**Kick-off memo: tape-following automated guided vehicle**

An integrator wants a small AGV that carries totes and boxed parts between work stations. They fit each one to a single customer's site, where they lay the route and set the stops, so their fitters will open it often. We expect to build 60 a year.

**Load and size**
- Carries 200 kg, spread evenly over a flat top of at least 600 x 450 mm. Nothing on the top stands more than 3 mm proud.
- Loading height at most 400 mm.
- At most 1,750 mm long and 700 mm wide over everything.
- Turns on the spot within a 1,900 mm circle.
- At most 160 kg empty.

**Running**
- At least 0.7 m/s, in both directions, because some stations are dead ends.
- Starts fully laden on a 5% ramp.
- Keeps driving when the floor dips or rises 15 mm under any one wheel.
- At least 25 mm ground clearance on a level floor.
- Runs seven hours between charges.

**Site**
- Dry, dusty indoor concrete.
- White guide tape, 50 mm wide, with RFID tags in the floor at the stations.
- The customers' chargers are 24 V, 8 A at most, for lead-acid batteries.

**Safety and service**
- ISO 3691-4 applies. Routes are marked zones for trained staff.
- Laden, downhill and at full speed, it stops within 400 mm of detecting an obstacle.
- People can stop it from either end and by radio.
- With a flat battery, it can be pushed clear by hand.
- Batteries and wiring are reached from above.

We have our own machining, sheet-metal, fabrication, printing and assembly areas. Outside suppliers do castings, forgings, mouldings, extrusions, heat treatment, coating and circuit boards.

---

**What the brief asks of the machine**

I estimate 130 kg empty and size for 145 kg, so 345 kg laden. Starting at 0.3 m/s² on a 5% ramp, with 1.5% rolling resistance, takes 345 x (0.3 + 0.49 + 0.15) = 324 N, or 16 N m at each of two 200 mm wheels.

**Decisions**

1. **Two driven wheels amidships, casters at the ends.** A steered drive wheel in front of a fixed axle 620 mm behind the middle would turn about that axle. The front corner would then sweep a 2,880 mm circle. With the drive in the middle, the bumper corner sweeps 2 x √(790² + 295²) = 1,687 mm. Both noses carry a tape sensor and a scanner, so either end can lead.

2. **Three pivots under the body.**
   - A rigid six-wheeled chassis could hang a drive wheel over a 15 mm dip. Springs that press the drive wheels down with 1,400 N would nearly lift an empty 145 kg vehicle (1,420 N) off its casters.
   - Instead, each drive wheel shares a rocker with a front caster, and a cross beam carries both rear casters. The load on the drive wheels then follows the payload.
   - The rocker pivots sit 250 mm ahead of the axle and the beam pivot 620 mm behind it. The drive wheels carry 620/870 x 370/620 = 43% of the weight, or 41% with the casters trailing in forward travel.
   - Rubber buffers end the swing at 2.7°: a 5 mm gap at 104.5 mm from the pivot.

3. **Rocker: 10 mm S235 plate.** The wheel runs 75 mm outboard of the plate, so its 730 N twists the arm with 55 N m. At the pivot hole 43 mm of plate is left. Without the welded boss, it sees about 55 MPa in shear and 30 MPa in bending. Hardened 20 mm pins run in bronze bushes.

4. **Wheel heading set by dowels.** Each pivot seat stands on two 8 mm dowels, 76 mm apart, in a pad reamed after the frame is welded. Welding distortion therefore doesn't steer the vehicle.

5. **Drive.**
   - A 0.64 N m, 3,000 rpm servo motor drives a 40:1 right-angle gearbox, taken as 90% efficient. That gives 23 N m rated and 69 N m peak, against 16 N m needed.
   - Speed is 75 rpm x 0.628 m = 0.79 m/s.
   - Grip needed is 324 N from 1,400 N on the tyres, a friction of 0.23.
   - The axle runs in two 6205 bearings. The outer one carries 730 x 67.5/41 = 1,200 N, well within its static rating of 7.8 kN.
   - The gearbox locates the axle, and the outer rings float 0.5 mm.

6. **Welded tube frame, unstressed skin.** The hatch opening takes 464 mm of the 600 mm deck, which leaves little for a load-bearing shell. The frame is 30 x 30 x 2 S235 tube. The rear pivot hangs 95 mm beyond the frame's end on two spine tubes. With the casters trailing, their load acts 130 mm out: 940 N x 130 / 2 / 1,800 mm³ = 34 MPa. A second tube backs the last floor tube there.

7. **The hatch is the load bed.** It is 660 x 510 mm, with four ribs that bear on the deck over gussets on the top rails. The pan's rim stays 0.8 mm clear of the deck. Where the stringers cross, 17.7 mm of each rib is left: 28,000 N mm / 209 mm³ = 134 MPa under 200 kg, without the skin's help. Flush latches fold to 1.5 mm proud, and raised, their levers lift the hatch.

8. **Energy.** Two 12 V, 38 Ah lead batteries hold 912 Wh. Seven hours at an estimated mean of 100 W uses 700 Wh. Aged to 80%, the batteries hold 730 Wh, and less at a seven-hour rate: this has to be worked out from their data sheet, and larger blocks chosen if it falls short.

9. **Stopping.**
   - Spring brakes hold until the tyres slide. At a friction of 0.6, the stop is 0.6 x 0.41 = 0.25 g, or 0.20 g down a 5% ramp. With 0.15 s of delay, it takes 118 + 157 = 275 mm. Dust lowers the friction, and below 0.39 it takes over 400 mm: the grip has to be measured on dusty concrete, and other tyres fitted if it is less.
   - The soft edge gives 26 mm before the scanner's window touches, enough only at 0.1 m/s creep.
   - A 4 mm beam behind each end face takes the roughly 900 N at which the tyres slide. With free ends, the worst push is 170 mm off centre, where the beam narrows to 30 mm: 900 x 128 x 468/596 / 600 mm³ = 151 MPa, against a yield of 235 MPa.
   - With a flat battery, a hand lever on each motor opens its brake. A load covers the hatch, so each side of the cover has a 120 mm opening, shut by a plug, through which a hand reaches the lever 140 mm inside. The lever stays open until it is turned back.

10. **Tape sensor.** Eight phototransistors at 30 mm pitch keep at least one over 50 mm tape until it is 130 mm off centre. An acrylic window keeps dust out, and its bracket adjusts only upward from 30 mm above the floor.

**Cables**

- Control supply and stop circuits run in a duct on the left, data and torque-off on the right, and each motor's brake and encoder leads on its own side.
- Motor cables hang in free bends for the rockers' swing.
- Each nose unplugs at a strip of nine coded plugs; of its cables, only the isolator's two, on the rear panel, end in ring lugs. Coiled leads let a control panel lift 200 mm.

**Making, at 60 a year**

- Tubes: sawn, drilled and welded.
- Skins, guards and trays: 2 mm DC01, laser cut and folded, which needs no dedicated tooling.
- Arms, pads and ribs: S235, laser cut. Pads and bosses are reamed or tapped after welding.
- Pins, axles and hubs: C45, turned. Pins and axles are ground.
- Bearing housings: 6061, turned. Pivot seats: 6061, milled.
- Electronics plates: 5 mm 5052, thick enough to tap.
- Bumper channel: sawn from an extruded profile.
- Side plugs: TPU, printed.
- Bought: motors, gearboxes, wheels, casters, bearings, batteries, drivers, safety relay, scanners, edges, panel parts and latches. Check their mounting holes against the units ordered.

**Assembly**

1. Weld, ream and coat the frame. Fit rivet nuts, dowels and buffers.
2. Build the rockers and slide them in through the open front. Lower the beam, then screw all three seats from below.
3. Fit casters, wheels and battery tray.
4. Slide the two electronics plates in from the ends. Snap the safety relay on from above afterwards, since it is too tall to pass under the end cross tube, and hang the tag reader from below.
5. Screw on the built-up noses and fit their panels.
6. Lay the harness, lower the cover, then press the plugs into its sides.
7. Fit the batteries with the isolator open, then the hatch.

For service, lifting off the hatch exposes batteries, fuses and brake levers. The cover lifts off for the rest, once its side plugs are out.

**Check against the brief**

- 200 kg payload: to be load tested; the highest stress worked out for it, 134 MPa in the hatch ribs, is under the 235 MPa yield.
- Flat top: met, 652 x 502 mm between the bends, 1.5 mm proud with the levers folded.
- Loading height: met, 353.5 mm.
- Length and width: met, 1,580 mm, and 607 mm over the screw heads.
- Turning circle: met, 1,687 mm.
- Mass: 130 to 145 kg estimated; to be weighed.
- Speed: met, 0.79 m/s, both ways on straights; bends under 3 m radius are held to 0.3 m/s at the vehicle's corners.
- Laden ramp start: met, 16 of 23 N m.
- Uneven floor: 20 mm under a drive wheel, 18 mm under a rear caster and about 30 mm under a front one with the buffers as drawn; to be worked out again for the softer ones.
- Ground clearance: met, 30 mm.
- Seven hours: to be tested, since the mean draw is an estimate; not shown for aged batteries.
- Chargers: met, 24 V lead-acid with a 10 A charge fuse.
- Tape and tags: equipped for; reading to be tested on site.
- Dust: kept off the tape sensors, but the fans move air through open slits, and the underside is open. Filters must be added, with the fans blowing inward through them; they aren't in the model yet.
- Stop within 400 mm: 275 mm calculated on a clean floor, not shown on dust; to be tested.
- Stops at both ends and by radio: met, a button on each panel and one on the remote.
- Pushing when flat: brake levers fitted, and reached from the sides with the load on; the force through the gearboxes is to be tested.
- Access from above: met.
- ISO 3691-4: **missed** for detecting people. The small scanner isn't safety rated; a rated one needs a wide slot in each nose. Both noses must get a safety-rated laser scanner; its fit in the 76 mm between the rear end face and the pivot pin, the soft edge's travel ahead of its window, the stop fields and the end face's strength then have to be worked out again. The marked zone needs 500 mm clear on each side.
- 60 a year: met; none of our own pieces needs a mould or a press tool.

Weak spots:
- The edge covers only 57 to 83 mm above the floor, so the route must be kept free of objects below the scanner. A fallen person may lie there too, so the rated scanners must look as low as the edge and the floor allow, which has to be tested.
- An empty vehicle tips onto its buffers under about 70 kg on the front edge of its top (100 kg of body x 250/360), and under less on a rear corner. Loads belong on the hatch. Someone may still sit or step there and stumble, so taller, softer buffers must touch already on a level floor and let the body lean gently. What they take off a drive wheel over a 15 mm dip has to be worked out.

The model that follows still has the unrated scanners, the buffers with a gap and no dust filters. All three hold up its release.

design.py (build123d, millimetres) builds the pieces and their assembly, and ends with product, the parts list, where each made piece names the folder of its shop programs. Its other words: bodies: what moves as one, the first standing still; joins: how the copies of a body hold; joints: a tree, each at 0 in the pose drawn; stops: copies that meet at the end of a range; couples: gears, screws, belts and cables; rolls: how it runs on the floor; cables: drawn only; order: each copy with the way it comes from, and how far; show: about six seconds of the product at work; along: threaded on before the wire is fixed; carries: the load of its use; yearly: how many are made in a year; spec: the ratings, loads, sizes and flows of such a product; drives: what moves each axis; tools: tool points with their payload; unit: two parts of one bought reducer or screw. Part 1 of 4:

FILE: design.py
"""Tape-following automated guided vehicle: two driven wheels on rockers, four casters, a steel skin on a welded frame."""
import math

from build123d import *


# ---------------------------------------------------------------- Sizes: skin
# The vehicle is drawn along x, with its front (the lamps) at -x and its left at -y; HEADING then turns its front to -y.
HEADING = Rot(0, 0, 90)
LENGTH, WIDTH = 1500, 600
DECK_Z, SKIRT_Z, KNEE_Z = 340, 30, 200
NOSE_L, SEAM_GAP = 225, 1
SHEET, BEND_R = 2, 2
SEAM_X = LENGTH / 2 - NOSE_L
SLOPE_RUN = DECK_Z - KNEE_Z  # the nose slopes at 45 degrees
ARCH_D, ARCH_Z = 230, 103
OPENING_L, OPENING_W, OPENING_R = 600, 464, 20
HATCH_L, HATCH_W, HATCH_H = 660, 510, 12
HATCH_Z = DECK_Z + HATCH_H
RIB_T, RIB_H, RIB_XS = 4, 30, (-225, -75, 75, 225)
STRINGER_H, STRINGER_Y, LAP, HATCH_PLAY, HATCH_GAP = 24, 80, (4.6, 12.3), 2, 0.8
LATCH_X, LATCH_Y, LATCH_TURN, LATCH_FLANGE, LATCH_FLANGE_X = -20, 205, 90, (110, 28, 1.5), 21
LEVER, LEVER_RISE = (68, 15, 6), 45
LEVER_Z = LATCH_FLANGE[2] - LEVER[2] / 2  # folded, the lever is flush with the flange
CUP, CUP_X, CUP_WALL, CUP_PLAY, BRACKET = (88, 22, 10), 30, 2, 0.6, (34, 34, 10.5)
SPINDLE_D, SPINDLE_HEAD, LEVER_TONGUE, LEVER_PIN = 12, 17, 8, 3
CAM_T, CAM_REACH, CAM_SQUARE, CAM_ROOT, CAM_GRIP = 3, 42, 7, 20, HATCH_H + SHEET + 1  # the cam passes 1 under the deck
FINGER_D, ANTENNA_X, ANTENNA_H, ANTENNA_STUD = 30, -375, 12, 10
RATING_X, RATING_L, RATING_W, RATING_T = 470, 100, 160, 0.8
SIDE_SCREW_XS, WAFER_HEAD = (180, 470), (9, 1)  # painted wafer heads leave the sides smooth
HAND_D, HAND_X, HAND_Z, HAND_LIP = 120, 275, 150, 4  # the openings in the sides, in line with the brake levers
CHEEK_FLANGE, NOSE_SCREW_ZS, NOSE_WASHER = 35, (100, 270), (14, 1.6)
GRILLE_X, GRILLE_Z, GRILLE_PITCH = 95, 200, 95  # nose sizes run from the seam
GRILLE_FRAME = 110
SLIT_COUNT, SLIT_W, SLIT_FROM, SLIT_TO = 12, 2, 10, 38
PANEL_W, PANEL_H = 500, 158
HANDLE_U, HANDLE_PITCH = 222, 90
PANEL_OPENING, PANEL_SCREWS = (468, 122), (2 * HANDLE_U, 142)  # in line with the handles
PANEL_HOLE, PANEL_THREAD, CONTROL_DEPTH = 22.3, 22, 43  # IEC 60947-5-1 mounting hole
LIGHT_SPOTS = [(u, 42) for u in (-78, -26, 26, 78)]  # across and up the panel, as the operator faces it
BUTTON_SPOTS = [(-32, -27), (32, -27)]
STOP_SPOTS, BEACON_SPOT, KEY_SPOT = [(-160, 5), (-160, -10)], (160, -8), (-160, 42)  # the stops: front, rear
LIGHT_TAG, BUTTON_TAG, TAG_T, BEACON_BASE = (30, 44), 46, 1, (84, 4)
RELEASE_SPOT, RESET_SPOT, ISOLATOR_SPOT, CHARGE_SPOT = (-70, -10), (-70, 42), (40, 0), (160, 5)
ISOLATOR_FLANGE, ISOLATOR_D, ISOLATOR_DEPTH, ISOLATOR_SCREWS, ISOLATOR_STUD = (64, 4), 48, 34, 48, 13
FRONT_SPOTS = [*LIGHT_SPOTS, *BUTTON_SPOTS, STOP_SPOTS[0], BEACON_SPOT]
REAR_SPOTS = [STOP_SPOTS[1], KEY_SPOT, RELEASE_SPOT, RESET_SPOT, CHARGE_SPOT]
EYE, EYE_Z, EYE_STUD_Y = 44, 135, 35
EYE_BODY, EYE_DEPTH, EYE_WINDOW, EYE_BULGE = 56, 60, (36, 26), 14
BUMPER_L, BUMPER_H, BUMPER_Z, BUMPER_OUT = 590, 26, 70, 40
CHANNEL_FLOOR, CHANNEL_SLOT, CHANNEL_LIP, CHANNEL_WALL, CHANNEL_MOUTH = 4, 4.5, 2, 2.5, 12
BUMPER_SCREW_YS, BUMPER_CAP = [80 * k for k in range(-3, 4)], 26  # the edge's lead leaves its end cap, beside the channel's end
CHANNEL_FROM, BUMPER_LEAD_Y = BUMPER_CAP - BUMPER_L / 2, (BUMPER_CAP - BUMPER_L) / 2
FOOT_PLAY, FOOT_SQUEEZE, FOOT_GRIP_L = 0.5, 0.6, 40
BACKING_L, BACKING_Z, BACKING_ENDS, BACKING_BELLY = WIDTH - 2 * SHEET, 87, (30, 170), (44, 90)  # the bumper beam: (depth, from the middle)
RISER_X, RISER_Y, CLIP_Z = 184, -BUMPER_LEAD_Y, 140  # the low leads of a nose rise behind the beam, along the cheeks
SPIRAL_R, SPIRAL_TURNS = 14, 3  # the slack of each panel lead and of the antenna's
PANEL_LEAD, SUPPLY_LEAD = 4, 7  # a signal lead; the leads of charge socket and key switch, with cores of 1.5 mm2
REMOTE_AT, REMOTE_L, REMOTE_W, REMOTE_H, REMOTE_CAP = (145, -105), 195, 50, 48, 12
KEY_PITCH, KEY_GRID = (22, 21), (6, 2)
FOB_AT, STRAP_AT, STRAP_L = (-85, -125), (490, -65), 140

# ---------------------------------------------------------------- Sizes: frame
TUBE, TUBE_WALL, TUBE_R = 30, 2, 4
RIVET_D, RIVET_HEAD, RIVET_RIM, RIVET_L = 7, 1, 2.4, 11.5
VENT_D, ACCESS_D, NOSE_HOLE, NOSE_ACCESS = 4, 12, 9, 16
RAIL_Y = WIDTH / 2 - SHEET - RIVET_HEAD - TUBE / 2
RAIL_Z, SILL_Z = DECK_Z - SHEET - TUBE / 2, 47
FLOOR_Z = SILL_Z + TUBE / 2
END_X, BAY_X, MID_X = SEAM_X - TUBE / 2, 320, 185
GUARD_X, GUARD_Z, GUARD_CORNER, GUARD_W = 125, 230, 60, 48
TOP_RAIL_L, SILL_L, POST_L = 2 * SEAM_X, SEAM_X - GUARD_X, RAIL_Z - SILL_Z - TUBE
CROSS_L, SPINE_L, BRIDGE_L = 2 * RAIL_Y - TUBE, END_X - BAY_X - 2 * TUBE, 2 * MID_X - TUBE
SPINE_Y = KEEL_Y = 65
SILL_X, POST_Z = GUARD_X + SILL_L / 2, FLOOR_Z + POST_L / 2
GUSSET_L, GUSSET_H, GUSSET_NOSE = (CROSS_L - OPENING_W) / 2 - 1, 26, 6
DUCT_L, DUCT_W, DUCT_H, DUCT_Z, TIE_PITCH = 500, 40, 20, 250, (210, 20)
DUCT_Y = CROSS_L / 2 - DUCT_W / 2
LOOM_BORE, LOOM_DROP, LOOM_HOLE = 22, 15, 6.5  # the clips that carry the looms under the cross tubes
LOOM_Z = RAIL_Z - TUBE / 2 - LOOM_DROP

# ---------------------------------------------------------------- Sizes: suspension
PIVOT_X, PIVOT_Z, ARM_Y, ARM_T, ROCK = -250, 115, 200, 10, 2.7  # the buffers end the swing with the nose 6 clear of the floor
PAD_L, PAD_T, BUFFER_X, BUFFER_D, BUFFER_H = 210, 8, 92, 25, 10
PAD_Z = FLOOR_Z + PAD_T
SEAT_L, SEAT_W, SEAT_FLOOR, SEAT_CROWN, SEAT_CORNER, SEAT_SCREWS = 70, 96, 10, 20, 6, (50, 76)
SEAT_DROP = PIVOT_Z - PAD_Z
BOSS_D, BOSS_L, BUSH_D, BUSH_L, BUSH_FLANGE = 40, 50, 25, 20, 2.5
FORK_GAP = BOSS_L + 2 * BUSH_FLANGE + 0.5
PIN_D, PIN_PLAY, PIN_HEAD_D, PIN_HEAD_H, PIN_NECK_D, PIN_NECK_W = 20, 0.07, 26, 4, 17, 8  # the bushes take up half of the play as they are pressed in
SET_SCREW_Y = DOWEL_Y = SEAT_SCREWS[1] / 2
DOWEL_D, DOWEL_L, DOWEL_HOLE, DOWEL_SLOT, DOWEL_DEPTH = 8, 16, 8.03, 12, 10  # ISO 2338; the seat has one hole and one slot for them
CASTER_X, CASTER_H, CASTER_D, CASTER_TRAIL = 620, 130, 100, 35
CASTER_PLATE, CASTER_PLATE_T, CASTER_HOLES = (85, 105), 5, (60, 80)  # standard plate of a 100 mm caster
CASTER_PAD = (90, 110)
ARM_BELLY, ARM_FOOT, BEAM_TOP, LOBE_R = 85, CASTER_H + ARM_T, 185, 68

# ---------------------------------------------------------------- Sizes: drive; stations are distances from the middle plane
WHEEL_D, WHEEL_W, TREAD, DISH_D = 200, 50, 8, 100
AXLE_Z, WHEEL_Y, CORE_D = WHEEL_D / 2, WIDTH / 2 - WHEEL_W, WHEEL_D - 2 * TREAD
ARM_TOP = AXLE_Z + LOBE_R
WEB_FROM, WEB_T, HOLLOW_D, WHEEL_PILOT, WHEEL_PCD, WHEEL_SCREWS = 26, 12, 160, 40, 70, 6
AXLE_D, BEARING_D, BEARING_W, COLLAR_D, COLLAR_L = 25, 52, 15, 31, 26  # ISO 15 bearing 6205
JOURNAL_D, AXLE_END_D, RELIEF_W, RELIEF_DEPTH = AXLE_D + 0.01, AXLE_D - 0.03, 2, 0.3  # k6 and f7
SPACER_D, SPACER_BORE, SPACER_L, WASHER_D, WASHER_T = 33, AXLE_D + 0.2, 5, 36, 4
HUB_D, HUB_PILOT, HUB_FLANGE, HUB_L = 92, WHEEL_PILOT - 0.05, 15, 27
KEY_W, KEY_H, KEY_L, KEY_SINK, KEYWAY_TO = 8, 7, 22, 4, 15.8  # DIN 6885
BARREL_D, FLANGE_D, FLANGE_T, PILOT_L, LIP_D, LIP_T = 70, 132, 8, 9.5, 46, 3
GEARBOX, GEARBOX_W, GEARBOX_HOLES, INPUT_X, INPUT_RISE = 100, 82, 78, 115, 30
MOTOR, MOTOR_L, MOTOR_PILOT, MOTOR_PCD, MOTOR_SHAFT, MOTOR_FLANGE = 60, 150, 50, 70, 14, 7  # 60 mm servo flange
MOTOR_PLUGS, MOTOR_PLUG_H = {"power": 70, "brake": 102, "encoder": 134}, 12  # behind the flange
BRAKE_LEVER, BRAKE_TURN = (55, 14, 6), 60
RATIO, MOTOR_NM, MOTOR_RPM, EFFICIENCY = 40, 0.64, 3000, 0.9
INNER_BEARING_Y = ARM_Y - ARM_T / 2 + SPACER_L
OUTER_BEARING_Y = INNER_BEARING_Y + BEARING_W + COLLAR_L
HUB_Y = OUTER_BEARING_Y + BEARING_W + SPACER_L
HOUSING_Y = ARM_Y + ARM_T / 2 - PILOT_L
FLOAT = 0.5  # the gearbox locates the axle; the outer rings float, whatever the rocker's plate measures
HOUSING_L = OUTER_BEARING_Y + BEARING_W + FLOAT + LIP_T - HOUSING_Y
GEARBOX_Y = ARM_Y - ARM_T / 2 - GEARBOX_W / 2
AXLE_Y = GEARBOX_Y - GEARBOX_W / 2 + 1  # the axle stops 1 short at each end, so that the end screws clamp the stack
AXLE_L = HUB_Y + HUB_L - 1 - AXLE_Y
COLLAR_FROM = INNER_BEARING_Y + BEARING_W - AXLE_Y
KEY_YS = (GEARBOX_Y, HUB_Y + 12)
END_THREAD, SEAT_THREAD, CORE_EXTRA = 23, 20, 4  # blind M8 threads, and the drilling below them

# ---------------------------------------------------------------- Sizes: batteries and electrics
BATTERY, BATTERY_GAP, POLE_X, POLE_Y = (197, 165, 170), 7, 75, -58  # 12 V 38 Ah block
BATTERY_X = (BATTERY[0] + BATTERY_GAP) / 2
TRAY_L, TRAY_W, TRAY_H, TRAY_SIDE_L, TRAY_SCREW_Y, TRAY_EAR = 409, 173, 30, 330, 105, (26, 26)
FOAM, FOAM_Z = (100, 18, 3), 18  # squeezed by a third, it takes up the blocks' scatter
PILLAR_Z = FLOOR_Z + RIVET_HEAD
BATTERY_TOP = FLOOR_Z + SHEET + BATTERY[2]
CLAMP_L, CLAMP_W, CLAMP_H, ROD_L = 300, 44, 16, 190
PILLAR_L, PILLAR_Y = 130, 135
PLATE_FROM, PLATE_TO, PLATE_W, PLATE_T = 290, 522, 500, 5
TONGUE_FROM, TONGUE_W = 222, 220  # the power plate's tongue carries the fuses under the hatch
PLATE_Z = PILLAR_Z + PILLAR_L + PLATE_T
READER, READER_X, READER_PITCH, READER_WEB = (80, 100, 32), 448, 60, 10
EAR_T = 3
POLE_D, POLE_H, STUD_D, STUD_L = 16, 8, 6, 12  # each terminal is a pole with an M6 stud, or in a battery an M6 hole as deep
WIRE = {10: 6, 6: 5, 1.5: 3}  # a cable's diameter by its section in mm2
LUG_D, LUG_T, LUG_NECK, LUG_L, LUG_OVER = 12, 1.2, 11, 21, 1  # DIN 46237 ring lugs; the barrel is so much thicker than its cable
FLANGE_NUT = (14.2, 1.1, 10, 6)  # DIN 6923 M6: flange across and thick, hexagon, high
BOOT_WALL, BOOT_SQUEEZE, SPOUT = 2, 0.6, (26, 8, 18)  # inside the boot's spout: long, wide, high
STRIP, STRIP_AT, STRIP_PITCH, STRIP_SOCKETS = (28, 330, 26), (474, 0), 36, range(-4, 5)
PLUG, PLUG_IN, SOCKET_DEPTH = (22, 26, 12), 10, 5
SOCKET_Z = PLATE_Z + STRIP[2] / 2 - 2
DRIVER, DRIVER_X, DRIVER_Y = (120, 75, 35), 395, 205
DRIVER_ATS = [(DRIVER_X, side * DRIVER_Y) for side in (-1, 1)]
DRIVER_SOCKETS = {"motor": (-32, 0), "encoder": (-14, 0), "plus": (47, -27), "minus": (47, -13.5), "safety": (47, 13.5), "bus": (47, 27)}
HOLDER, FUSE_AT, HOLDER_STUD = (30, 60, 24), (258, -70), 18
BUS, BUS_AT, BUS_STUD = (30, 70, 24), (355, 0), 24
CONTACTOR, CONTACTOR_ATS, CONTACTOR_STUD = (54, 54, 52), [(415, 45), (415, -45)], 14
RECEIVER, RECEIVER_AT = (110, 70, 38), (390, -205)
VOICE, VOICE_AT = (90, 44, 26), (390, -118)
DIN_L, DIN_W, DIN_H, DIN_AT, DIN_SCREWS = 160, 35, 7.5, (390, 200), 144  # EN 60715 rail
RELAY, CONVERTER, END_CLAMP = (90, 99, 70), (40, 90, 60), (8, 45, 30)
RELAY_MODULES, RELAY_FRONT = 4, (40, 114)  # each 22.5 wide; between the rows of sockets their fronts are so wide and high
RAIL_ROW, RAIL_PITCH, RELAY_SOCKETS, CONVERTER_SOCKETS = 32, 9, 9, 3  # two rows of sockets on each
RELAY_X, CONVERTER_X = DIN_AT[0] + CONVERTER[0] / 2, DIN_AT[0] - RELAY[0] / 2
END_CLAMP_XS = [DIN_AT[0] + k * (RELAY[0] + CONVERTER[0] + END_CLAMP[0]) / 2 for k in (-1, 1)]
BLADE, BLADE_ATS, BLADE_STUD = (30, 56, 22), [(FUSE_AT[0], -FUSE_AT[1]), (FUSE_AT[0], 0)], 19  # logic, charge
BOARD_T, STANDOFF_L, STANDOFF_D = 1.6, 10, 4.2
BOARD, BOARD_X = (160, 100), 385
BOARD_HOLES = [(x, y) for x in (-74, 0, 74) for y in (-44, 44)]
BOARD_PLUGS = {"bus": (-52, -43), "lines": (-22, -43), "controls": (22, -43), "lamps": (52, -43), "voice": (-52, 43), "radio": (-22, 43), "reader": (22, 43), "supply": (52, 43)}
PLUG_H = 7
LINE_BOARD, LINE_X, LINE_HOLES, LINE_PITCH, LINE_EYES = (336, 38), 202, (-140, 0, 140), 30, 8
LAMP_FRAME, LAMP_WINDOW, PANE_T, LINE_STANDOFF_L = (300, 38, 8), (126, 28), 3, 6
SHROUD_L, SHROUD_Z, SHROUD_TOP, SHROUD_BACK, SHROUD_FOOT = 340, 51, 78, 179, SKIRT_Z  # nothing of the sensor hangs below the skirt
SHROUD_STUD_Y, SHROUD_STUD_Z, SHROUD_RISE = 45, BUMPER_Z, 8
LINE_BOARD_Z = SHROUD_Z - LINE_STANDOFF_L

# ---------------------------------------------------------------- Sizes: fasteners
CLEAR = {3: 3.4, 4: 4.5, 5: 5.5, 6: 6.6, 8: 9, 12: 12.5}
CORE = {3: 2.5, 4: 3.3, 5: 4.2, 6: 5, 8: 6.8}
CAP_HEAD = {3: (5.5, 2.5), 5: (8.5, 4), 6: (10, 5), 8: (13, 6)}  # across, key
BUTTON_HEAD = {3: (5.7, 1.65, 2), 4: (7.6, 2.2, 2.5), 5: (9.5, 2.75, 3)}  # across, high, key
CLINCH = {4: (7.9, 2, 5.4), 6: (11, 4, 8.7)}  # across, high, shank
LOCK_NUT = {4: (7, 3.2, 5), 6: (10, 5.2, 7)}  # across, hexagon, high
LEAD_IN = 0.5

UP = (Align.CENTER, Align.CENTER, Align.MIN)
DOWN = (Align.CENTER, Align.CENTER, Align.MAX)
CUT = Mode.SUBTRACT
SIDES = (-1, 1)  # left, right; or front, rear
CORNERS = [(end, side) for end in SIDES for side in SIDES]


def at(origin, z=(0, 0, 1), x=None):
    """The place whose z axis points along z."""
    return Location(Plane(origin=origin, x_dir=x or ((0, 1, 0) if z[0] else (1, 0, 0)), z_dir=z))


def grid(pitches):
    """The four corners of a hole pattern."""
    return [(i * pitches[0] / 2, j * pitches[1] / 2) for i, j in CORNERS]


def ring(pcd, count, start=0):
    """Points on a pitch circle."""
    turns = [math.radians(start + 360 * k / count) for k in range(count)]
    return [(pcd / 2 * math.cos(a), pcd / 2 * math.sin(a)) for a in turns]


def bent(plane, *line):
    """The section of a folded sheet. The metal lies to the left of the line."""
    points = [Vector(p) for p in line]
    ways = [(b - a).normalized() for a, b in zip(points, points[1:])]
    lefts = [Vector(-w.Y, w.X) for w in ways]
    other = [p + (a + b) * (SHEET / (1 + a.dot(b))) for p, a, b in zip(points, [lefts[0], *lefts], [*lefts, lefts[-1]])]
    with BuildSketch(plane) as section:
        Polygon(*points, *other[::-1], align=None)
        for k in range(1, len(points) - 1):
            outer, inner = (points[k], other[k]) if ways[k - 1].cross(ways[k]).Z > 0 else (other[k], points[k])
            fillet(section.vertices().sort_by_distance(inner)[0], BEND_R)
            fillet(section.vertices().sort_by_distance(outer)[0], BEND_R + SHEET)
    return section.sketch


def turned(*points):
    """The half section of a round piece, as (diameter, z)."""
    with BuildSketch(Plane.XZ) as section:
        Polygon(*[(d / 2, z) for d, z in points], align=None)
    return section.sketch


def hexagon(across, z=0):
    with BuildSketch(Plane.XY.offset(z)) as section:
        RegularPolygon(across / 2, 6, major_radius=False)
    return section.sketch


# ---------------------------------------------------------------- Places
ENDS = [Rot(0, 0, 180), Rot(0, 0, 0)]  # front, rear
NOSES = [end * Pos(SEAM_X, 0, 0) for end in ENDS]
SLOPE = at((NOSE_L - SLOPE_RUN / 2, 0, KNEE_Z + SLOPE_RUN / 2), (1, 0, 1))
PANELS = [nose * SLOPE * Pos(0, 0, SHEET) for nose in NOSES]  # on the outer face
PIVOTS = [*(Pos(PIVOT_X, side * ARM_Y, PIVOT_Z) for side in SIDES), Pos(CASTER_X, 0, PIVOT_Z) * Rot(0, 0, 90)]
PINS = [pivot * Rot(-90, 0, 0) for pivot in PIVOTS]
CASTERS = [Pos(end * CASTER_X, side * ARM_Y, 0) for end, side in CORNERS]
AXLES = [at((0, 0, AXLE_Z), (0, side, 0), (0, 0, 1)) for side in SIDES]
MOTORS = [at((INPUT_X, side * GEARBOX_Y, AXLE_Z + INPUT_RISE), (-1, 0, 0), (0, 0, 1)) for side in SIDES]
PLATES = [end * Pos(0, 0, PLATE_Z) for end in ENDS]  # control, power
LATCHES = [Pos(LATCH_X, side * LATCH_Y, HATCH_Z) for side in SIDES]
SPINDLES = [latch * Rot(0, 0, side * LATCH_TURN) for latch, side in zip(LATCHES, SIDES)]
LEVERS = [spindle * Pos(0, 0, LEVER_Z) * Rot(0, -LEVER_RISE, 0) for spindle in SPINDLES]
CAMS = [latch * Pos(0, 0, -CAM_ROOT) * Rot(0, 0, 180) for latch in LATCHES]  # a quarter turn from the levers: locked, a lever lies over its trough
ISOLATOR = PANELS[1] * Pos(*ISOLATOR_SPOT)
BOARD_PLACE = Pos(BOARD_X, 0, STANDOFF_L - PLATE_T) * Rot(0, 0, 90)  # on the control plate
LINE_PLACE = at((LINE_X, 0, LINE_BOARD_Z), (0, 0, -1), (0, 1, 0))  # in a nose, looking down
GRILLES = [at((GRILLE_X, side * (WIDTH / 2 - SHEET), GRILLE_Z), (0, -side, 0)) for side in SIDES]  # in a nose, looking in
REMOTE = Pos(*REMOTE_AT, HATCH_Z + REMOTE_H / 2 + 2) * Rot(90, 0, 0)
FOAM_PADS = [*(at((end * BATTERY_X, side * (TRAY_W / 2 - SHEET), FLOOR_Z + FOAM_Z), (0, -side, 0)) for end, side in CORNERS),
             *(at((end * (TRAY_L / 2 - SHEET), 0, FLOOR_Z + FOAM_Z), (-end, 0, 0)) for end in SIDES)]
PILLAR_SPOTS = [(x, side * PILLAR_Y) for x in (BAY_X, END_X) for side in SIDES]
READER_SPOTS = [(READER_X, side * READER_PITCH / 2) for side in SIDES]
SIDE_SCREWS = [at((end * x, side * WIDTH / 2, SILL_Z), (0, side, 0)) for end, side in CORNERS for x in SIDE_SCREW_XS]
TRAY_SPOTS = grid((2 * MID_X, 2 * TRAY_SCREW_Y))
NOSE_SCREWS = [at((0, side * RAIL_Y, z), (1, 0, 0)) for side in SIDES for z in NOSE_SCREW_ZS]
STUD_SPOTS = [*((side * EYE_STUD_Y, EYE_Z) for side in SIDES), *((side * SHROUD_STUD_Y, SHROUD_STUD_Z) for side in SIDES)]
HANDLE_SPOTS = grid((2 * HANDLE_U, HANDLE_PITCH))
BOARD_POSTS = [(BOARD_X - y, x) for x, y in BOARD_HOLES]
DOWEL_SPOTS = [(0, side * DOWEL_Y) for side in SIDES]
ISOLATOR_HOLES = [(ISOLATOR_SPOT[0] + u, ISOLATOR_SPOT[1] + v) for u, v in grid((ISOLATOR_SCREWS, ISOLATOR_SCREWS))]
LOOM_YS = [-DUCT_Y, DUCT_Y, -DRIVER_Y, DRIVER_Y, ISOLATOR_SPOT[0]]
LOOM_SPOTS = [*((-BAY_X, y) for y in LOOM_YS[:2]), *((BAY_X, y) for y in LOOM_YS[:4]), (END_X, ISOLATOR_SPOT[0])]


def stud_on(centre, size, y, turn):
    """The foot of a unit's terminal on the power plate; its cables leave along x."""
    return PLATES[1] * Pos(centre[0], centre[1] + y, size[2]) * Rot(0, 0, turn)


def pole_on(end, k, turn):
    return Pos(end * BATTERY_X + k * POLE_X, POLE_Y, BATTERY_TOP) * Rot(0, 0, turn)


# Terminals: the unit, the place, and the mm2 of each lug from below
POLES = {"battery minus": ("Battery-1", pole_on(-1, -1, 90), [10]), "link plus": ("Battery-1", pole_on(-1, 1, -90), [10]),
         "link minus": ("Battery-2", pole_on(1, -1, -90), [10]), "battery plus": ("Battery-2", pole_on(1, 1, -90), [10])}
PLATE_STUDS = {
    "fuse in": ("Main fuse-1", stud_on(FUSE_AT, HOLDER, -HOLDER_STUD, -90), [10]), "fuse out": ("Main fuse-1", stud_on(FUSE_AT, HOLDER, HOLDER_STUD, 0), [6, 10]),
    "bus left": ("Negative bus-1", stud_on(BUS_AT, BUS, -BUS_STUD, -90), [6, 1.5]), "bus in": ("Negative bus-1", stud_on(BUS_AT, BUS, 0, 180), [10]),
    "bus right": ("Negative bus-1", stud_on(BUS_AT, BUS, BUS_STUD, 90), [6, 1.5]),
    "logic in": ("Logic fuse-1", stud_on(BLADE_ATS[0], BLADE, BLADE_STUD, 0), [6]), "logic out": ("Logic fuse-1", stud_on(BLADE_ATS[0], BLADE, -BLADE_STUD, 0), [1.5]),
    "charge in": ("Charge fuse-1", stud_on(BLADE_ATS[1], BLADE, -BLADE_STUD, 0), [6]), "charge out": ("Charge fuse-1", stud_on(BLADE_ATS[1], BLADE, BLADE_STUD, 0), [1.5]),
    "K1 in": ("Contactor-1", stud_on(CONTACTOR_ATS[0], CONTACTOR, CONTACTOR_STUD, 0), [6, 10]), "K1 out": ("Contactor-1", stud_on(CONTACTOR_ATS[0], CONTACTOR, -CONTACTOR_STUD, 180), [10]),
    "K2 in": ("Contactor-2", stud_on(CONTACTOR_ATS[1], CONTACTOR, CONTACTOR_STUD, 180), [10]), "K2 out": ("Contactor-2", stud_on(CONTACTOR_ATS[1], CONTACTOR, -CONTACTOR_STUD, 180), [6, 6])}
PANEL_STUDS = {f"isolator {name}": ("Isolator-1", ISOLATOR * at((k * ISOLATOR_STUD, 0, -ISOLATOR_DEPTH), (0, 0, -1), (0, 1, 0)), [10]) for name, k in zip(("in", "out"), SIDES)}
STUDS = PLATE_STUDS | PANEL_STUDS
TERMINALS = POLES | STUDS
LUGS = {area: [(name, layer) for name, (unit, place, areas) in TERMINALS.items() for layer, a in enumerate(areas) if a == area] for area in WIRE}


def lug_place(name, layer=0):
    """Two lugs on one stud lie back to back."""
    unit, place, areas = TERMINALS[name]
    pair = len(areas) > 1
    return place * Pos(0, 0, POLE_H + LUG_T * pair) * Rot(180 * (pair and layer == 0), 0, 0)


def on_lugs(name):
    unit, place, areas = TERMINALS[name]
    return place * Pos(0, 0, POLE_H + LUG_T * len(areas))


def ear_spots(size, centre=(0, 0), across=False):
    """The two screws of a unit with mounting ears."""
    reach = size[across] / 2 + 8
    return [(centre[0] + k * reach * (not across), centre[1] + k * reach * across) for k in SIDES]


CONTROL_SCREWS = [*ear_spots(STRIP, STRIP_AT, True), *ear_spots(RECEIVER, RECEIVER_AT), *ear_spots(VOICE, VOICE_AT)]
DIN_SPOTS = [(DIN_AT[0] + k * DIN_SCREWS / 2, DIN_AT[1]) for k in SIDES]
POWER_SCREWS = [*ear_spots(STRIP, STRIP_AT, True), *ear_spots(HOLDER, FUSE_AT), *ear_spots(BUS, BUS_AT),
                *(spot for c in DRIVER_ATS for spot in ear_spots(DRIVER, c)), *(spot for c in BLADE_ATS for spot in ear_spots(BLADE, c)),
                *(spot for c in CONTACTOR_ATS for spot in ear_spots(CONTACTOR, c, True))]

# Holes in one wall of a tube: (diameter, along it, +1 for the upper wall or -1 for the lower)
SILL_HOLES = [(RIVET_D, x - SILL_X, 1) for x in SIDE_SCREW_XS]
VENT_HOLES = [(VENT_D, 0, -1)]
NOSE_HOLES, NOSE_ACCESS_HOLES = ([(d, z - POST_Z, wall) for z in NOSE_SCREW_ZS] for d, wall in ((NOSE_HOLE, 1), (NOSE_ACCESS, -1)))
CROSS_HOLES = [(ACCESS_D, side * PILLAR_Y, wall) for side in SIDES for wall in SIDES]  # a driver reaches the plate screws through these
CROSS_HOLES += [(LOOM_HOLE, y, -1) for y in LOOM_YS]
FLOOR_HOLES = [(RIVET_D, side * PILLAR_Y, 1) for side in SIDES]
TRAY_HOLES, TRAY_SINK = [(RIVET_D, side * TRAY_SCREW_Y, 1) for side in SIDES], RIVET_D + RIVET_RIM  # flush, so that the tray lies on the tubes


# ---------------------------------------------------------------- Frame
def frame_tube(length, holes=(), sink=0):
    with BuildPart() as tube:
        with BuildSketch(Plane.YZ):
            RectangleRounded(TUBE, TUBE, TUBE_R)
            RectangleRounded(TUBE - 2 * TUBE_WALL, TUBE - 2 * TUBE_WALL, TUBE_R - TUBE_WALL, mode=CUT)
        extrude(amount=length / 2, both=True)
        for d, x, wall in holes:
            with Locations((x, 0, wall * TUBE / 2)):
                Cylinder(d / 2, 4 * TUBE_WALL, mode=CUT)
                if sink:
                    CounterSinkHole(d / 2, sink / 2, 2 * TUBE_WALL, 90)
    return tube.part


def make_top_rail():
    return frame_tube(TOP_RAIL_L)


def make_sill():
    return frame_tube(SILL_L, SILL_HOLES)


def make_post():
    return frame_tube(POST_L, VENT_HOLES)


def make_end_post():
    return frame_tube(POST_L, NOSE_HOLES + NOSE_ACCESS_HOLES)


def make_cross_tube():
    """Carries the deck at its ends and beside the hatch."""
    return frame_tube(CROSS_L, CROSS_HOLES)


def make_floor_tube():
    return frame_tube(CROSS_L, FLOOR_HOLES)


def make_tray_tube():
    return frame_tube(CROSS_L, TRAY_HOLES, TRAY_SINK)


def make_spine_tube():
    return frame_tube(SPINE_L, VENT_HOLES)


def make_doubler_tube():
    """Lies against the last floor tube, which bears the caster beam."""
    return frame_tube(CROSS_L, VENT_HOLES)


def make_bridge_tube():
    """Spans the drive bay: two under the batteries, one over each wheel."""
    return frame_tube(BRIDGE_L, VENT_HOLES)


def make_deck_gusset():
    """Carries the deck where a rib of the hatch bears on it."""
    with BuildPart() as gusset:
        with BuildSketch(Plane.YZ):
            Polygon((0, 0), (-GUSSET_L, 0), (-GUSSET_L, -GUSSET_NOSE), (-GUSSET_NOSE, -GUSSET_H), (0, -GUSSET_H), align=None)
        extrude(amount=RIB_T / 2, both=True)
    return gusset.part


def make_wheel_guard():
    foot, shoulder, crown = SILL_Z - TUBE / 2, GUARD_Z - GUARD_CORNER, GUARD_X - GUARD_CORNER
    with BuildPart() as guard:
        extrude(bent(Plane.XZ, (GUARD_X, foot), (GUARD_X, shoulder), (crown, GUARD_Z), (-crown, GUARD_Z), (-GUARD_X, shoulder), (-GUARD_X, foot)), GUARD_W / 2, both=True)
    return guard.part


def folded_channel(length, width, height):
    with BuildPart() as channel:
        extrude(bent(Plane.YZ, (-width / 2, height), (-width / 2, 0), (width / 2, 0), (width / 2, height)), length / 2, both=True)
    return channel.part


def make_cable_duct():
    with BuildPart() as duct:
        add(folded_channel(DUCT_L, DUCT_W, DUCT_H))
        with BuildSketch():
            with GridLocations(*TIE_PITCH, 3, 2):
                SlotOverall(8, 3)  # for cable ties, which are left out
        extrude(amount=SHEET, mode=CUT)
    return duct.part


def make_pivot_pad():
    """Bridges two tubes; its dowel holes, reamed in the welded frame, set the heading of the wheel."""
    with BuildPart() as pad:
        with BuildSketch():
            RectangleRounded(PAD_L, SEAT_W, 10)
            with Locations(*grid(SEAT_SCREWS)):
                Circle(CLEAR[8] / 2, mode=CUT)
            with GridLocations(2 * BUFFER_X, 0, 2, 1):
                Circle(3, mode=CUT)  # M6
            with Locations(*DOWEL_SPOTS):
                Circle(DOWEL_D / 2, mode=CUT)
        extrude(amount=PAD_T)
    return pad.part


# ---------------------------------------------------------------- Suspension
def make_rocker():
    heel, toe, knee = -CASTER_X + CASTER_PAD[0] / 2 + 15, -CASTER_X - CASTER_PAD[0] / 2 + 8, PIVOT_X - PAD_L / 2
    with BuildPart() as rocker:
        with BuildSketch(Plane.XZ) as outline:
            Polygon((0, ARM_TOP), (-CASTER_X, ARM_TOP), (toe, ARM_FOOT + 12), (toe, ARM_FOOT), (heel, ARM_FOOT), (knee, ARM_BELLY), (0, ARM_BELLY), align=None)
            with Locations((0, AXLE_Z)):
                Circle(LOBE_R)
            fillet(outline.vertices().sort_by_distance((-LOBE_R, ARM_BELLY))[0], 10)
            with Locations((0, AXLE_Z)):
                Circle(BARREL_D / 2 + 0.15, mode=CUT)
                with Locations(*grid((GEARBOX_HOLES, GEARBOX_HOLES))):
                    Circle(CLEAR[8] / 2, mode=CUT)
            with Locations((PIVOT_X, PIVOT_Z)):
                Circle(BOSS_D / 2 + 0.15, mode=CUT)
        extrude(amount=ARM_T / 2, both=True)
    return rocker.part


def make_caster_beam():
    heel, toe = ARM_Y - CASTER_PAD[1] / 2 - 10, ARM_Y + CASTER_PAD[1] / 2 - 10
    with BuildPart() as beam:
        with BuildSketch(Plane.YZ):
            half = [(PAD_L / 2, ARM_BELLY), (heel, ARM_FOOT), (toe, ARM_FOOT), (toe, ARM_FOOT + 12), (ARM_Y - 30, BEAM_TOP)]
            Polygon(*half, *[(-y, z) for y, z in half[::-1]], align=None)
            with Locations((0, PIVOT_Z)):
                Circle(BOSS_D / 2 + 0.15, mode=CUT)
        extrude(amount=ARM_T / 2, both=True)
    return beam.part


def make_caster_pad():
    with BuildPart() as pad:
        with BuildSketch():
            RectangleRounded(*CASTER_PAD, 8)
            with Locations(*grid(CASTER_HOLES)):
                Circle(4, mode=CUT)  # M8
        extrude(amount=ARM_T)
    return pad.part


def make_pivot_boss():
    with BuildPart() as boss:
        Cylinder(BOSS_D / 2, BOSS_L)
        Hole(BUSH_D / 2)
        chamfer(boss.edges().filter_by(GeomType.CIRCLE), LEAD_IN)
    return boss.part


def make_pivot_seat():
    with BuildPart() as seat:
        with Locations((0, 0, -SEAT_DROP)):
            Box(SEAT_L, SEAT_W, SEAT_DROP + SEAT_CROWN, align=UP)
        chamfer(seat.edges().filter_by(Axis.Y).group_by(Axis.Z)[-1], SEAT_CORNER)
        with Locations((0, 0, SEAT_FLOOR - SEAT_DROP)):
            Box(SEAT_L, FORK_GAP, SEAT_DROP + SEAT_CROWN, align=UP, mode=CUT)
        chamfer(seat.edges().filter_by(Axis.X).group_by(Axis.Z)[-1].filter_by_position(Axis.Y, -FORK_GAP / 2 - 1, FORK_GAP / 2 + 1), 1)
        Cylinder(PIN_D / 2, SEAT_W, rotation=(90, 0, 0), mode=CUT)
        chamfer(seat.faces().sort_by(Axis.Y)[0].edges().filter_by(GeomType.CIRCLE), LEAD_IN)
        with Locations((0, SET_SCREW_Y, 0)):
            Cylinder(3, SEAT_CROWN, align=UP, mode=CUT)  # M6
        with Locations(*[(x, y, -SEAT_DROP) for x, y in grid(SEAT_SCREWS)]):
            Cylinder(4, SEAT_THREAD, align=UP, mode=CUT)  # M8
            Cylinder(CORE[8] / 2, SEAT_THREAD + CORE_EXTRA, align=UP, mode=CUT)
        with BuildSketch(Plane.XY.offset(-SEAT_DROP)):
            with Locations(DOWEL_SPOTS[0]):
                Circle(DOWEL_HOLE / 2)
            with Locations(DOWEL_SPOTS[1]):
                SlotOverall(DOWEL_SLOT, DOWEL_HOLE, rotation=90)
        extrude(amount=DOWEL_DEPTH, mode=CUT)
    return seat.part


def make_dowel():
    with BuildPart() as dowel:
        Cylinder(DOWEL_D / 2, DOWEL_L, align=UP)
        chamfer(dowel.edges().filter_by(GeomType.CIRCLE), 0.8)
    return dowel.part


def make_pivot_pin():
    with BuildPart() as pin:
        Cylinder(PIN_HEAD_D / 2, PIN_HEAD_H, align=DOWN)
        Cylinder((PIN_D - PIN_PLAY) / 2, SEAT_W, align=UP)
        chamfer(pin.edges().sort_by(Axis.Z)[-1], 1)
        chamfer(pin.edges().sort_by(Axis.Z)[0], LEAD_IN)
        with BuildSketch(Plane.XZ):
            half = [(PIN_NECK_D / 2, PIN_NECK_W / 2), (PIN_D / 2 - LEAD_IN, PIN_NECK_W / 2), (PIN_D / 2, PIN_NECK_W / 2 + LEAD_IN)]
            with Locations((0, SEAT_W / 2 + SET_SCREW_Y)):
                Polygon(*half, *[(r, -z) for r, z in half[::-1]], align=None)
            with Locations((PIN_D - RELIEF_DEPTH, RELIEF_W / 2)):
                SlotOverall(PIN_D, RELIEF_W)
        revolve(axis=Axis.Z, mode=CUT)
    return pin.part


def make_bush():
    with BuildPart() as bush:
        Cylinder(15, BUSH_FLANGE, align=UP)
        Cylinder(BUSH_D / 2 + 0.02, BUSH_L - BUSH_FLANGE, align=DOWN)
        Hole(PIN_D / 2)
        chamfer(bush.edges().group_by(Axis.Z)[0], LEAD_IN)
    return bush.part


def make_buffer():
    with BuildPart() as buffer:
        Cylinder(BUFFER_D / 2, BUFFER_H, align=UP)
        Cylinder(3, 10, align=DOWN)
    return buffer.part


def make_caster_plate():
    with BuildPart() as plate:
        with BuildSketch(Plane.XY.offset(CASTER_H)):
            RectangleRounded(*CASTER_PLATE, 10)
            with Locations(*grid(CASTER_HOLES)):
                Circle(CLEAR[8] / 2, mode=CUT)
        extrude(amount=-CASTER_PLATE_T)
        revolve(turned((0, 104), (24, 104), (24, 107.95), (14, 107.95), (14, 114), (60, 114), (66, 118), (66, CASTER_H), (0, CASTER_H)), Axis.Z)
    return plate.part


def make_caster_fork():
    with BuildPart() as fork:
        revolve(turned((14.1, 108), (64, 108), (64, 112), (60, 114), (14.1, 114)), Axis.Z)
        with BuildSketch(Plane.XZ.offset(18), Plane.XZ.offset(-22)):
            Polygon((-22, 109), (CASTER_TRAIL - 11, CASTER_D / 2 - 8), (CASTER_TRAIL + 13, CASTER_D / 2 + 4), (22, 109), align=None)
            with Locations((CASTER_TRAIL, CASTER_D / 2)):
                Circle(14)
        extrude(amount=4)
        with Locations(at((CASTER_TRAIL, 0, CASTER_D / 2), (0, 1, 0))):
            Cylinder(6, 52)
            with Locations((0, 0, -24), (0, 0, 24)):
                Cylinder(9, 4)
    return fork.part


def make_caster_wheel():
    with BuildPart() as wheel:
        half = [(12.06, 17.95), (30, 17.95), (34, 9), (76, 9), (80, 16), (CASTER_D - 6, 16), (CASTER_D, 12)]
        revolve(turned(*[(d, -z) for d, z in half], *half[::-1]), Axis.Z)
    return wheel.part


# ---------------------------------------------------------------- Drive
def make_tyre():
    with BuildPart() as tyre:
        with BuildSketch(Plane.XZ) as section:
            Polygon((CORE_D / 2, 0), (WHEEL_D / 2 - 0.5, 0), (WHEEL_D / 2, WHEEL_W / 2), (WHEEL_D / 2 - 0.5, WHEEL_W), (CORE_D / 2, WHEEL_W), align=None)
            fillet(section.vertices().group_by(Axis.X)[1], 3)
        revolve(axis=Axis.Z)
    return tyre.part


def make_wheel_core():
    with BuildPart() as core:
        Cylinder(CORE_D / 2, WHEEL_W, align=UP)
        Cylinder(HOLLOW_D / 2, WEB_FROM, align=UP, mode=CUT)
        with Locations((0, 0, WEB_FROM + WEB_T)):
            Cylinder(DISH_D / 2, WHEEL_W, align=UP, mode=CUT)
        Hole(WHEEL_PILOT / 2)
        rims = core.edges().filter_by(GeomType.CIRCLE).group_by(Axis.Z)
        chamfer([rims[0].sort_by(SortBy.RADIUS)[0], rims[1].sort_by(SortBy.RADIUS)[0], rims[-1].sort_by(SortBy.RADIUS)[0]], 1)
        with PolarLocations(WHEEL_PCD / 2, WHEEL_SCREWS):
            Hole(CLEAR[8] / 2)
    return core.part


def make_hub():
    with BuildPart() as hub:
        Cylinder(HUB_D / 2, HUB_FLANGE, align=UP)
        Cylinder(HUB_PILOT / 2, HUB_L, align=UP)
        Hole(AXLE_D / 2)
        rims = hub.edges().filter_by(GeomType.CIRCLE).group_by(Axis.Z)
        chamfer([*rims[0], rims[1].sort_by(SortBy.RADIUS)[-1], *rims[-1]], LEAD_IN)
        Box(KEYWAY_TO, KEY_W, HUB_L, align=(Align.MIN, Align.CENTER, Align.MIN), mode=CUT)
        with PolarLocations(WHEEL_PCD / 2, WHEEL_SCREWS):
            Hole(4)  # M8
    return hub.part


def make_axle():
    with BuildPart() as axle:
        Cylinder(AXLE_END_D / 2, AXLE_L, align=UP)
        chamfer(axle.edges().filter_by(GeomType.CIRCLE), 1)
        with Locations((0, 0, COLLAR_FROM + COLLAR_L / 2)):
            Cylinder(JOURNAL_D / 2, COLLAR_L + 2 * BEARING_W)
            Cylinder(COLLAR_D / 2, COLLAR_L)
        with BuildSketch(Plane.XZ):
            with Locations(*[(AXLE_D / 2 - RELIEF_DEPTH, z) for z in (COLLAR_FROM - RELIEF_W, COLLAR_FROM + COLLAR_L)]):
                Rectangle(AXLE_D, RELIEF_W, align=Align.MIN)
        revolve(axis=Axis.Z, mode=CUT)
        with BuildSketch(Plane.YZ.offset(AXLE_D / 2 - KEY_SINK)):
            with Locations(*[(0, y - AXLE_Y) for y in KEY_YS]):
                SlotOverall(KEY_L, KEY_W, rotation=90)
        extrude(amount=KEY_H, mode=CUT)
        with Locations(at((0, 0, 0)), at((0, 0, AXLE_L), (0, 0, -1))):
            Cylinder(4, END_THREAD, align=UP, mode=CUT)  # M8
            Cylinder(CORE[8] / 2, END_THREAD + CORE_EXTRA, align=UP, mode=CUT)
    return axle.part


def make_key():
    with BuildPart() as key:
        with BuildSketch(Plane.YZ):
            SlotOverall(KEY_L, KEY_W, rotation=90)
        extrude(amount=KEY_H)
    return key.part


def turned_ring(outside, bore, length):
    with BuildPart() as part:
        Cylinder(outside / 2, length, align=UP)
        Hole(bore / 2)
        chamfer(part.edges().filter_by(GeomType.CIRCLE), LEAD_IN)
    return part.part


def make_axle_spacer():
    return turned_ring(SPACER_D, SPACER_BORE, SPACER_L)


def make_end_washer():
    """Hardened, since it carries the end screw's pull across the open bore."""
    return turned_ring(WASHER_D, CLEAR[8], WASHER_T)


def make_bearing_housing():
    with BuildPart() as housing:
        Cylinder(BARREL_D / 2, HOUSING_L, align=UP)
        with Locations((0, 0, PILOT_L)):
            Cylinder(FLANGE_D / 2, FLANGE_T, align=UP)
        Hole(LIP_D / 2)
        Cylinder(BEARING_D / 2, HOUSING_L - LIP_T, align=UP, mode=CUT)  # H7
        rims = housing.edges().filter_by(GeomType.CIRCLE)
        chamfer([*rims.group_by(Axis.Z)[0], *rims.group_by(SortBy.RADIUS)[-1], rims.group_by(Axis.Z)[-1].sort_by(SortBy.RADIUS)[-1]], LEAD_IN)
        with Locations(*grid((GEARBOX_HOLES, GEARBOX_HOLES))):
            Hole(CLEAR[8] / 2)
    return housing.part


def make_bearing_inner_ring():
    with BuildPart() as race:
        Cylinder(33.6 / 2, BEARING_W, align=UP)
        Hole(AXLE_D / 2)
    return race.part


def make_bearing_outer_ring():
    with BuildPart() as race:
        Cylinder(BEARING_D / 2, BEARING_W, align=UP)
        chamfer(race.edges().filter_by(GeomType.CIRCLE), 0.3)
        Hole(34.2 / 2)
    return race.part


def make_gearbox():
    """Hypoid case with a spigot and four M8 on each face, so that it serves on both sides."""
    with BuildPart() as case:
        with BuildSketch(Plane.XZ):
            RectangleRounded(GEARBOX, GEARBOX, 10)
        extrude(amount=GEARBOX_W / 2, both=True)
        with BuildSketch(Plane.XZ):
            Circle(BEARING_D / 2 - 0.02)
        extrude(amount=GEARBOX_W / 2 + SPACER_L - FLOAT, both=True)
        with Locations(at((INPUT_X, 0, INPUT_RISE), (-1, 0, 0), (0, 0, 1))):
            Box(MOTOR, MOTOR, 16, align=UP)
            Cylinder(MOTOR / 2 - 4, INPUT_X, align=UP)
            Cylinder(MOTOR_PILOT / 2, 4, align=UP, mode=CUT)
            Cylinder(12.05, 45, align=UP, mode=CUT)
            Cylinder(10.05, INPUT_X + 10, align=UP, mode=CUT)
            with Locations((0, 0, 45)):
                Cylinder(16.05, 9.1, align=DOWN, mode=CUT)
            with Locations(*ring(MOTOR_PCD, 4, 45)):
                Cylinder(2.5, 13, align=UP, mode=CUT)
        with Locations(*[at((0, side * GEARBOX_W / 2, 0), (0, side, 0)) for side in SIDES]):
            Cylinder(LIP_D / 2, SPACER_L, align=UP, mode=CUT)
            Cylinder(19.05, GEARBOX_W, align=DOWN, mode=CUT)
            with Locations(*grid((GEARBOX_HOLES, GEARBOX_HOLES))):
                Cylinder(4, 16, align=DOWN, mode=CUT)
    return case.part


def make_gearbox_output():
    with BuildPart() as shaft:
        Cylinder(19, GEARBOX_W)
        Hole(AXLE_D / 2)
        Box(KEYWAY_TO, KEY_W, GEARBOX_W, align=(Align.MIN, Align.CENTER, Align.CENTER), mode=CUT)
    return shaft.part


def make_gearbox_input():
    with BuildPart() as shaft:
        revolve(turned((MOTOR_SHAFT, 5), (24, 5), (24, 36), (32, 36), (32, 44.95), (20, 44.95), (20, INPUT_X + 9), (0, INPUT_X + 9), (0, 32), (MOTOR_SHAFT, 32)), Axis.Z)
        Box(9.3, 5, 32, align=(Align.MIN, Align.CENTER, Align.MIN), mode=CUT)
    return shaft.part


def make_motor():
    with BuildPart() as motor:
        with BuildSketch():
            RectangleRounded(MOTOR, MOTOR, 4)
            with Locations(*ring(MOTOR_PCD, 4, 45)):
                Circle(CLEAR[5] / 2, mode=CUT)
        extrude(amount=-MOTOR_FLANGE)
        with BuildSketch():
            Rectangle(MOTOR, MOTOR)
            with Locations(*grid((MOTOR, MOTOR))):
                RectangleRounded(23, 23, 5, mode=CUT)
            with Locations(*ring(MOTOR_PCD, 4, 45)):
                Circle(CLEAR[5] / 2, mode=CUT)
        extrude(amount=-MOTOR_L)
        Cylinder(MOTOR_PILOT / 2 - 0.02, 3, align=UP)
        with Locations(*[(MOTOR / 2, 0, -back) for back in MOTOR_PLUGS.values()]):
            Box(2 * MOTOR_PLUG_H, 22, 18)
        revolve(turned((0, 3), (0, -80), (31, -80), (31, -14.95), (MOTOR_SHAFT + 0.1, -14.95), (MOTOR_SHAFT + 0.1, 3)), Axis.Z, mode=CUT)
        with Locations((0, 0, -MOTOR_L)):
            Cylinder(5.05, 10, align=UP, mode=CUT)
    return motor.part

def make_brake_lever():
    """Turned outward, it holds the spring brake open, so that a dead vehicle can be pushed."""
    length, width, thick = BRAKE_LEVER
    with BuildPart() as lever:
        with BuildSketch():
            SlotCenterPoint((length / 2, 0), (length, 0), width)
            Circle(width)
        extrude(amount=-thick)
        Cylinder(5, 10, align=UP)
        with Locations((length, 0)):
            Cylinder(width / 2 - 1, 3 * thick, align=DOWN)
    return lever.part


def make_motor_rotor():
    with BuildPart() as rotor:
        revolve(turned((0, 30), (0, -79.95), (30, -79.95), (30, -15), (MOTOR_SHAFT, -15), (MOTOR_SHAFT, 30)), Axis.Z)
        with Locations((0, 0, 8)):
            Box(9, 5, 20, align=(Align.MIN, Align.CENTER, Align.MIN))
    return rotor.part


# ---------------------------------------------------------------- Cover and hatch
def make_cover():
    with BuildPart() as cover:
        extrude(bent(Plane.YZ, (WIDTH / 2, SKIRT_Z), (WIDTH / 2, DECK_Z), (-WIDTH / 2, DECK_Z), (-WIDTH / 2, SKIRT_Z)), SEAM_X - SEAM_GAP, both=True)
        with BuildSketch(Plane.XZ):
            SlotCenterToCenter(2 * ARCH_Z, ARCH_D, rotation=90)
            with Locations(*[(end * x, SILL_Z) for end in SIDES for x in SIDE_SCREW_XS]):
                Circle(CLEAR[6] / 2)  # roomy for M5: they lie across two bends
            with Locations((HAND_X, HAND_Z)):
                Circle(HAND_D / 2)
        extrude(amount=WIDTH / 2, both=True, mode=CUT)
        with BuildSketch(Plane.XY.offset(DECK_Z)):
            RectangleRounded(OPENING_L, OPENING_W, OPENING_R)
            with Locations((ANTENNA_X, 0)):
                Circle(CLEAR[12] / 2)
        extrude(amount=-SHEET, mode=CUT)
    return cover.part


def make_hatch():
    relief = BEND_R + SHEET + 1  # the corners are notched for the brake
    with BuildPart() as hatch:
        for plane, span, run in ((Plane.YZ, HATCH_W, HATCH_L), (Plane.XZ, HATCH_L, HATCH_W)):
            extrude(bent(plane, (span / 2, HATCH_GAP - HATCH_H), (span / 2, 0), (-span / 2, 0), (-span / 2, HATCH_GAP - HATCH_H)), run / 2 - relief, both=True)
        Hole(FINGER_D / 2)
        with BuildSketch():
            with Locations(*[(LATCH_X + CUP_X, side * LATCH_Y) for side in SIDES]):
                RectangleRounded(CUP[0] + CUP_PLAY, CUP[1] + CUP_PLAY, 4)
        extrude(amount=-SHEET, mode=CUT)
    return hatch.part


def make_hatch_rib():
    """Its ends bear on the deck over the gussets, and its shoulders locate the hatch across the opening."""
    tip, shoulder, step = HATCH_W / 2 - 2 * SHEET - 1, OPENING_W / 2 - HATCH_PLAY, SHEET - HATCH_H
    with BuildPart() as rib:
        with BuildSketch(Plane.YZ):
            half = [(shoulder - 12, -RIB_H), (shoulder, step - 6), (shoulder, step), (tip, step), (tip, 0)]
            Polygon(*half, *[(-y, z) for y, z in half[::-1]], align=None)
            with GridLocations(2 * STRINGER_Y, 0, 2, 1):
                Rectangle(*LAP, align=(Align.CENTER, Align.MAX), mode=CUT)
        extrude(amount=RIB_T / 2, both=True)
    return rib.part


def make_hatch_stringer():
    """Halved into the ribs; its ends locate the hatch along the opening."""
    end = OPENING_L / 2 - HATCH_PLAY
    with BuildPart() as stringer:
        with BuildSketch(Plane.XZ):
            half = [(end - 8, -STRINGER_H), (end, 8 - STRINGER_H), (end, 0)]
            Polygon(*half, *[(-x, z) for x, z in half[::-1]], align=None)
            with Locations(*[(x, -STRINGER_H) for x in RIB_XS]):
                Rectangle(*LAP, align=(Align.CENTER, Align.MIN), mode=CUT)
        extrude(amount=RIB_T / 2, both=True)
    return stringer.part


def make_rating_plate():
    with BuildPart() as plate:
        with BuildSketch():
            RectangleRounded(RATING_L, RATING_W, 3)
        extrude(amount=RATING_T)
    return plate.part


def make_latch_base():
    """A cup sunk into the hatch; the lever folds down into its trough."""
    with BuildPart() as base:
        with BuildSketch():
            with Locations((LATCH_FLANGE_X, 0)):
                RectangleRounded(*LATCH_FLANGE[:2], 6)
        extrude(amount=LATCH_FLANGE[2])
        with BuildSketch():
            with Locations((CUP_X, 0)):
                RectangleRounded(*CUP[:2], 4)
        extrude(amount=-CUP[2])
        with BuildSketch(Plane.XY.offset(CUP_WALL - CUP[2])):
            with Locations((CUP_X, 0)):
                RectangleRounded(CUP[0] - 2 * CUP_WALL, CUP[1] - 2 * CUP_WALL, 2)
        extrude(amount=CUP[2], mode=CUT)
        with Locations((0, 0, -CUP[2])):
            Cylinder(PANEL_THREAD / 2, CAM_ROOT - CUP[2] - 0.2, align=DOWN)
        Hole(SPINDLE_D / 2 + 0.05)
    return base.part


def make_latch_bracket():
    """The nut presses it against the underside of the hatch."""
    with BuildPart() as bracket:
        add(folded_channel(*BRACKET))
        Hole(PANEL_HOLE / 2)
    return bracket.part


def make_latch_spindle():
    floor, top = CUP_WALL - CUP[2], LATCH_FLANGE[2]
    with BuildPart() as spindle:
        revolve(turned((0, -CAM_ROOT), (SPINDLE_D, -CAM_ROOT), (SPINDLE_D, floor), (SPINDLE_HEAD, floor), (SPINDLE_HEAD, top), (0, top)), Axis.Z)
        with Locations((0, 0, LEVER_Z)):
            Box(SPINDLE_HEAD + 1, LEVER_TONGUE + 0.1, LEVER[2] + 1, mode=CUT)
            Cylinder(LEVER_PIN / 2, LEVER_TONGUE + 2, rotation=(90, 0, 0))
        with Locations((0, 0, -CAM_ROOT)):
            Box(CAM_SQUARE, CAM_SQUARE, CAM_T - 0.2, align=DOWN)
            with Locations((0, 0, -CAM_T)):
                Cylinder(2.5, 14, align=UP, mode=CUT)
    return spindle.part


def make_latch_lever():
    """Raised, it turns the spindle and is the handle of the hatch."""
    (length, width, thick), root = LEVER, SPINDLE_HEAD / 2 + 1.5
    with BuildPart() as lever:
        with Locations((root, 0)):
            Box(length - root, width, thick, align=(Align.MIN, Align.CENTER, Align.CENTER))
        fillet(lever.edges().filter_by(Axis.X), 2)
        with BuildSketch(Plane.XZ):
            SlotCenterPoint((root / 2, 0), (root, 0), thick)
            Circle(LEVER_PIN / 2 + 0.05, mode=CUT)
        extrude(amount=LEVER_TONGUE / 2, both=True)
    return lever.part


def make_latch_cam():
    """Cranked up from the spindle to the underside of the deck."""
    rise = CAM_ROOT - CAM_GRIP
    with BuildPart() as cam:
        with BuildSketch(Plane.XZ):
            upper = [(-10, 0), (17, 0), (17 + rise, rise), (CAM_REACH, rise)]
            Polygon(*upper, *[(x + 1.2 * (0 < x < CAM_REACH), z - CAM_T) for x, z in upper[::-1]], align=None)
        extrude(amount=10, both=True)
        fillet(cam.edges().filter_by(Axis.Z), 8)
        Box(CAM_SQUARE + 0.1, CAM_SQUARE + 0.1, CAM_T, align=DOWN, mode=CUT)
    return cam.part


def grommet(hole, bore, lip):
    with BuildPart() as part:
        revolve(turned((bore, 1.5), (bore, -SHEET - 1.5), (hole, -SHEET - 1.5), (hole + lip, -SHEET - 0.5), (hole + lip, -SHEET), (hole, -SHEET), (hole, 0), (hole + lip, 0), (hole + lip, 1.5)), Axis.Z)
    return part.part


def make_finger_grommet():
    return grommet(FINGER_D, FINGER_D - 5, 3)


def make_hand_plug():
    """Pulled out by its finger hole, it lets a hand reach the brake lever from the side, whatever lies on the hatch."""
    return grommet(HAND_D, FINGER_D - 5, HAND_LIP)


def make_lead_grommet():
    return grommet(8, 4.4, 2)


def make_lead_clip():
    """Holds a lead that rises in a nose clear of the swivelling casters."""
    reach = WIDTH / 2 - SHEET - RISER_Y
    with BuildPart() as clip:
        Box(19, 19, 2, align=UP)
        Box(4, 8, reach, align=UP)
        with Locations(at((0, 0, reach), (0, 1, 0))):
            Cylinder(4.2, 8)
            Hole(2.6)
    return clip.part


def make_loom_clip():
    """A ring that opens for the loom, on a split stem that snaps into a tube's wall."""
    stem, barb = LOOM_HOLE - 0.2, LOOM_HOLE + 0.8
    with BuildPart() as clip:
        revolve(turned((0, 0), (stem, 0), (stem, TUBE_WALL), (barb, TUBE_WALL), (stem - 2, TUBE_WALL + 5), (0, TUBE_WALL + 5)), Axis.Z)
        Box(barb + 1, 2.5, TUBE_WALL + 5, align=UP, mode=CUT)
        Box(14, 14, 3, align=DOWN)
        with BuildSketch(Plane.YZ):
            with Locations((0, -LOOM_DROP)):
                Circle(LOOM_BORE / 2 + 2)
                Circle(LOOM_BORE / 2, mode=CUT)
        extrude(amount=4, both=True)
    return clip.part


def make_antenna():
    with BuildPart() as antenna:
        Cylinder(14, ANTENNA_H, align=UP)
        fillet(antenna.edges().sort_by(Axis.Z)[-1], 6)
        Cylinder(6, ANTENNA_STUD, align=DOWN)
    return antenna.part


# ---------------------------------------------------------------- Noses
NOSE_LINE = [(NOSE_L, SKIRT_Z), (NOSE_L, KNEE_Z), (NOSE_L - SLOPE_RUN, DECK_Z), (0, DECK_Z)]


def make_hood():
    with BuildPart() as hood:
        extrude(bent(Plane.XZ, *NOSE_LINE), WIDTH / 2, both=True)
        with BuildSketch(Plane(SLOPE)):
            RectangleRounded(*PANEL_OPENING, 5)
            with Locations(*grid(PANEL_SCREWS)):
                Circle(CLINCH[4][2] / 2)
        extrude(amount=-SHEET, mode=CUT)
        with BuildSketch(Plane.YZ.offset(NOSE_L)):
            with Locations((0, EYE_Z)):
                RectangleRounded(EYE + 1, EYE + 1, 3)
            with Locations(*STUD_SPOTS):
                Circle(2)
            with Locations(*[(y, BUMPER_Z) for y in BUMPER_SCREW_YS]):
                Circle(2)
            with Locations((BUMPER_LEAD_Y, BUMPER_Z)):
                Circle(4)
        extrude(amount=-SHEET, mode=CUT)
    return hood.part
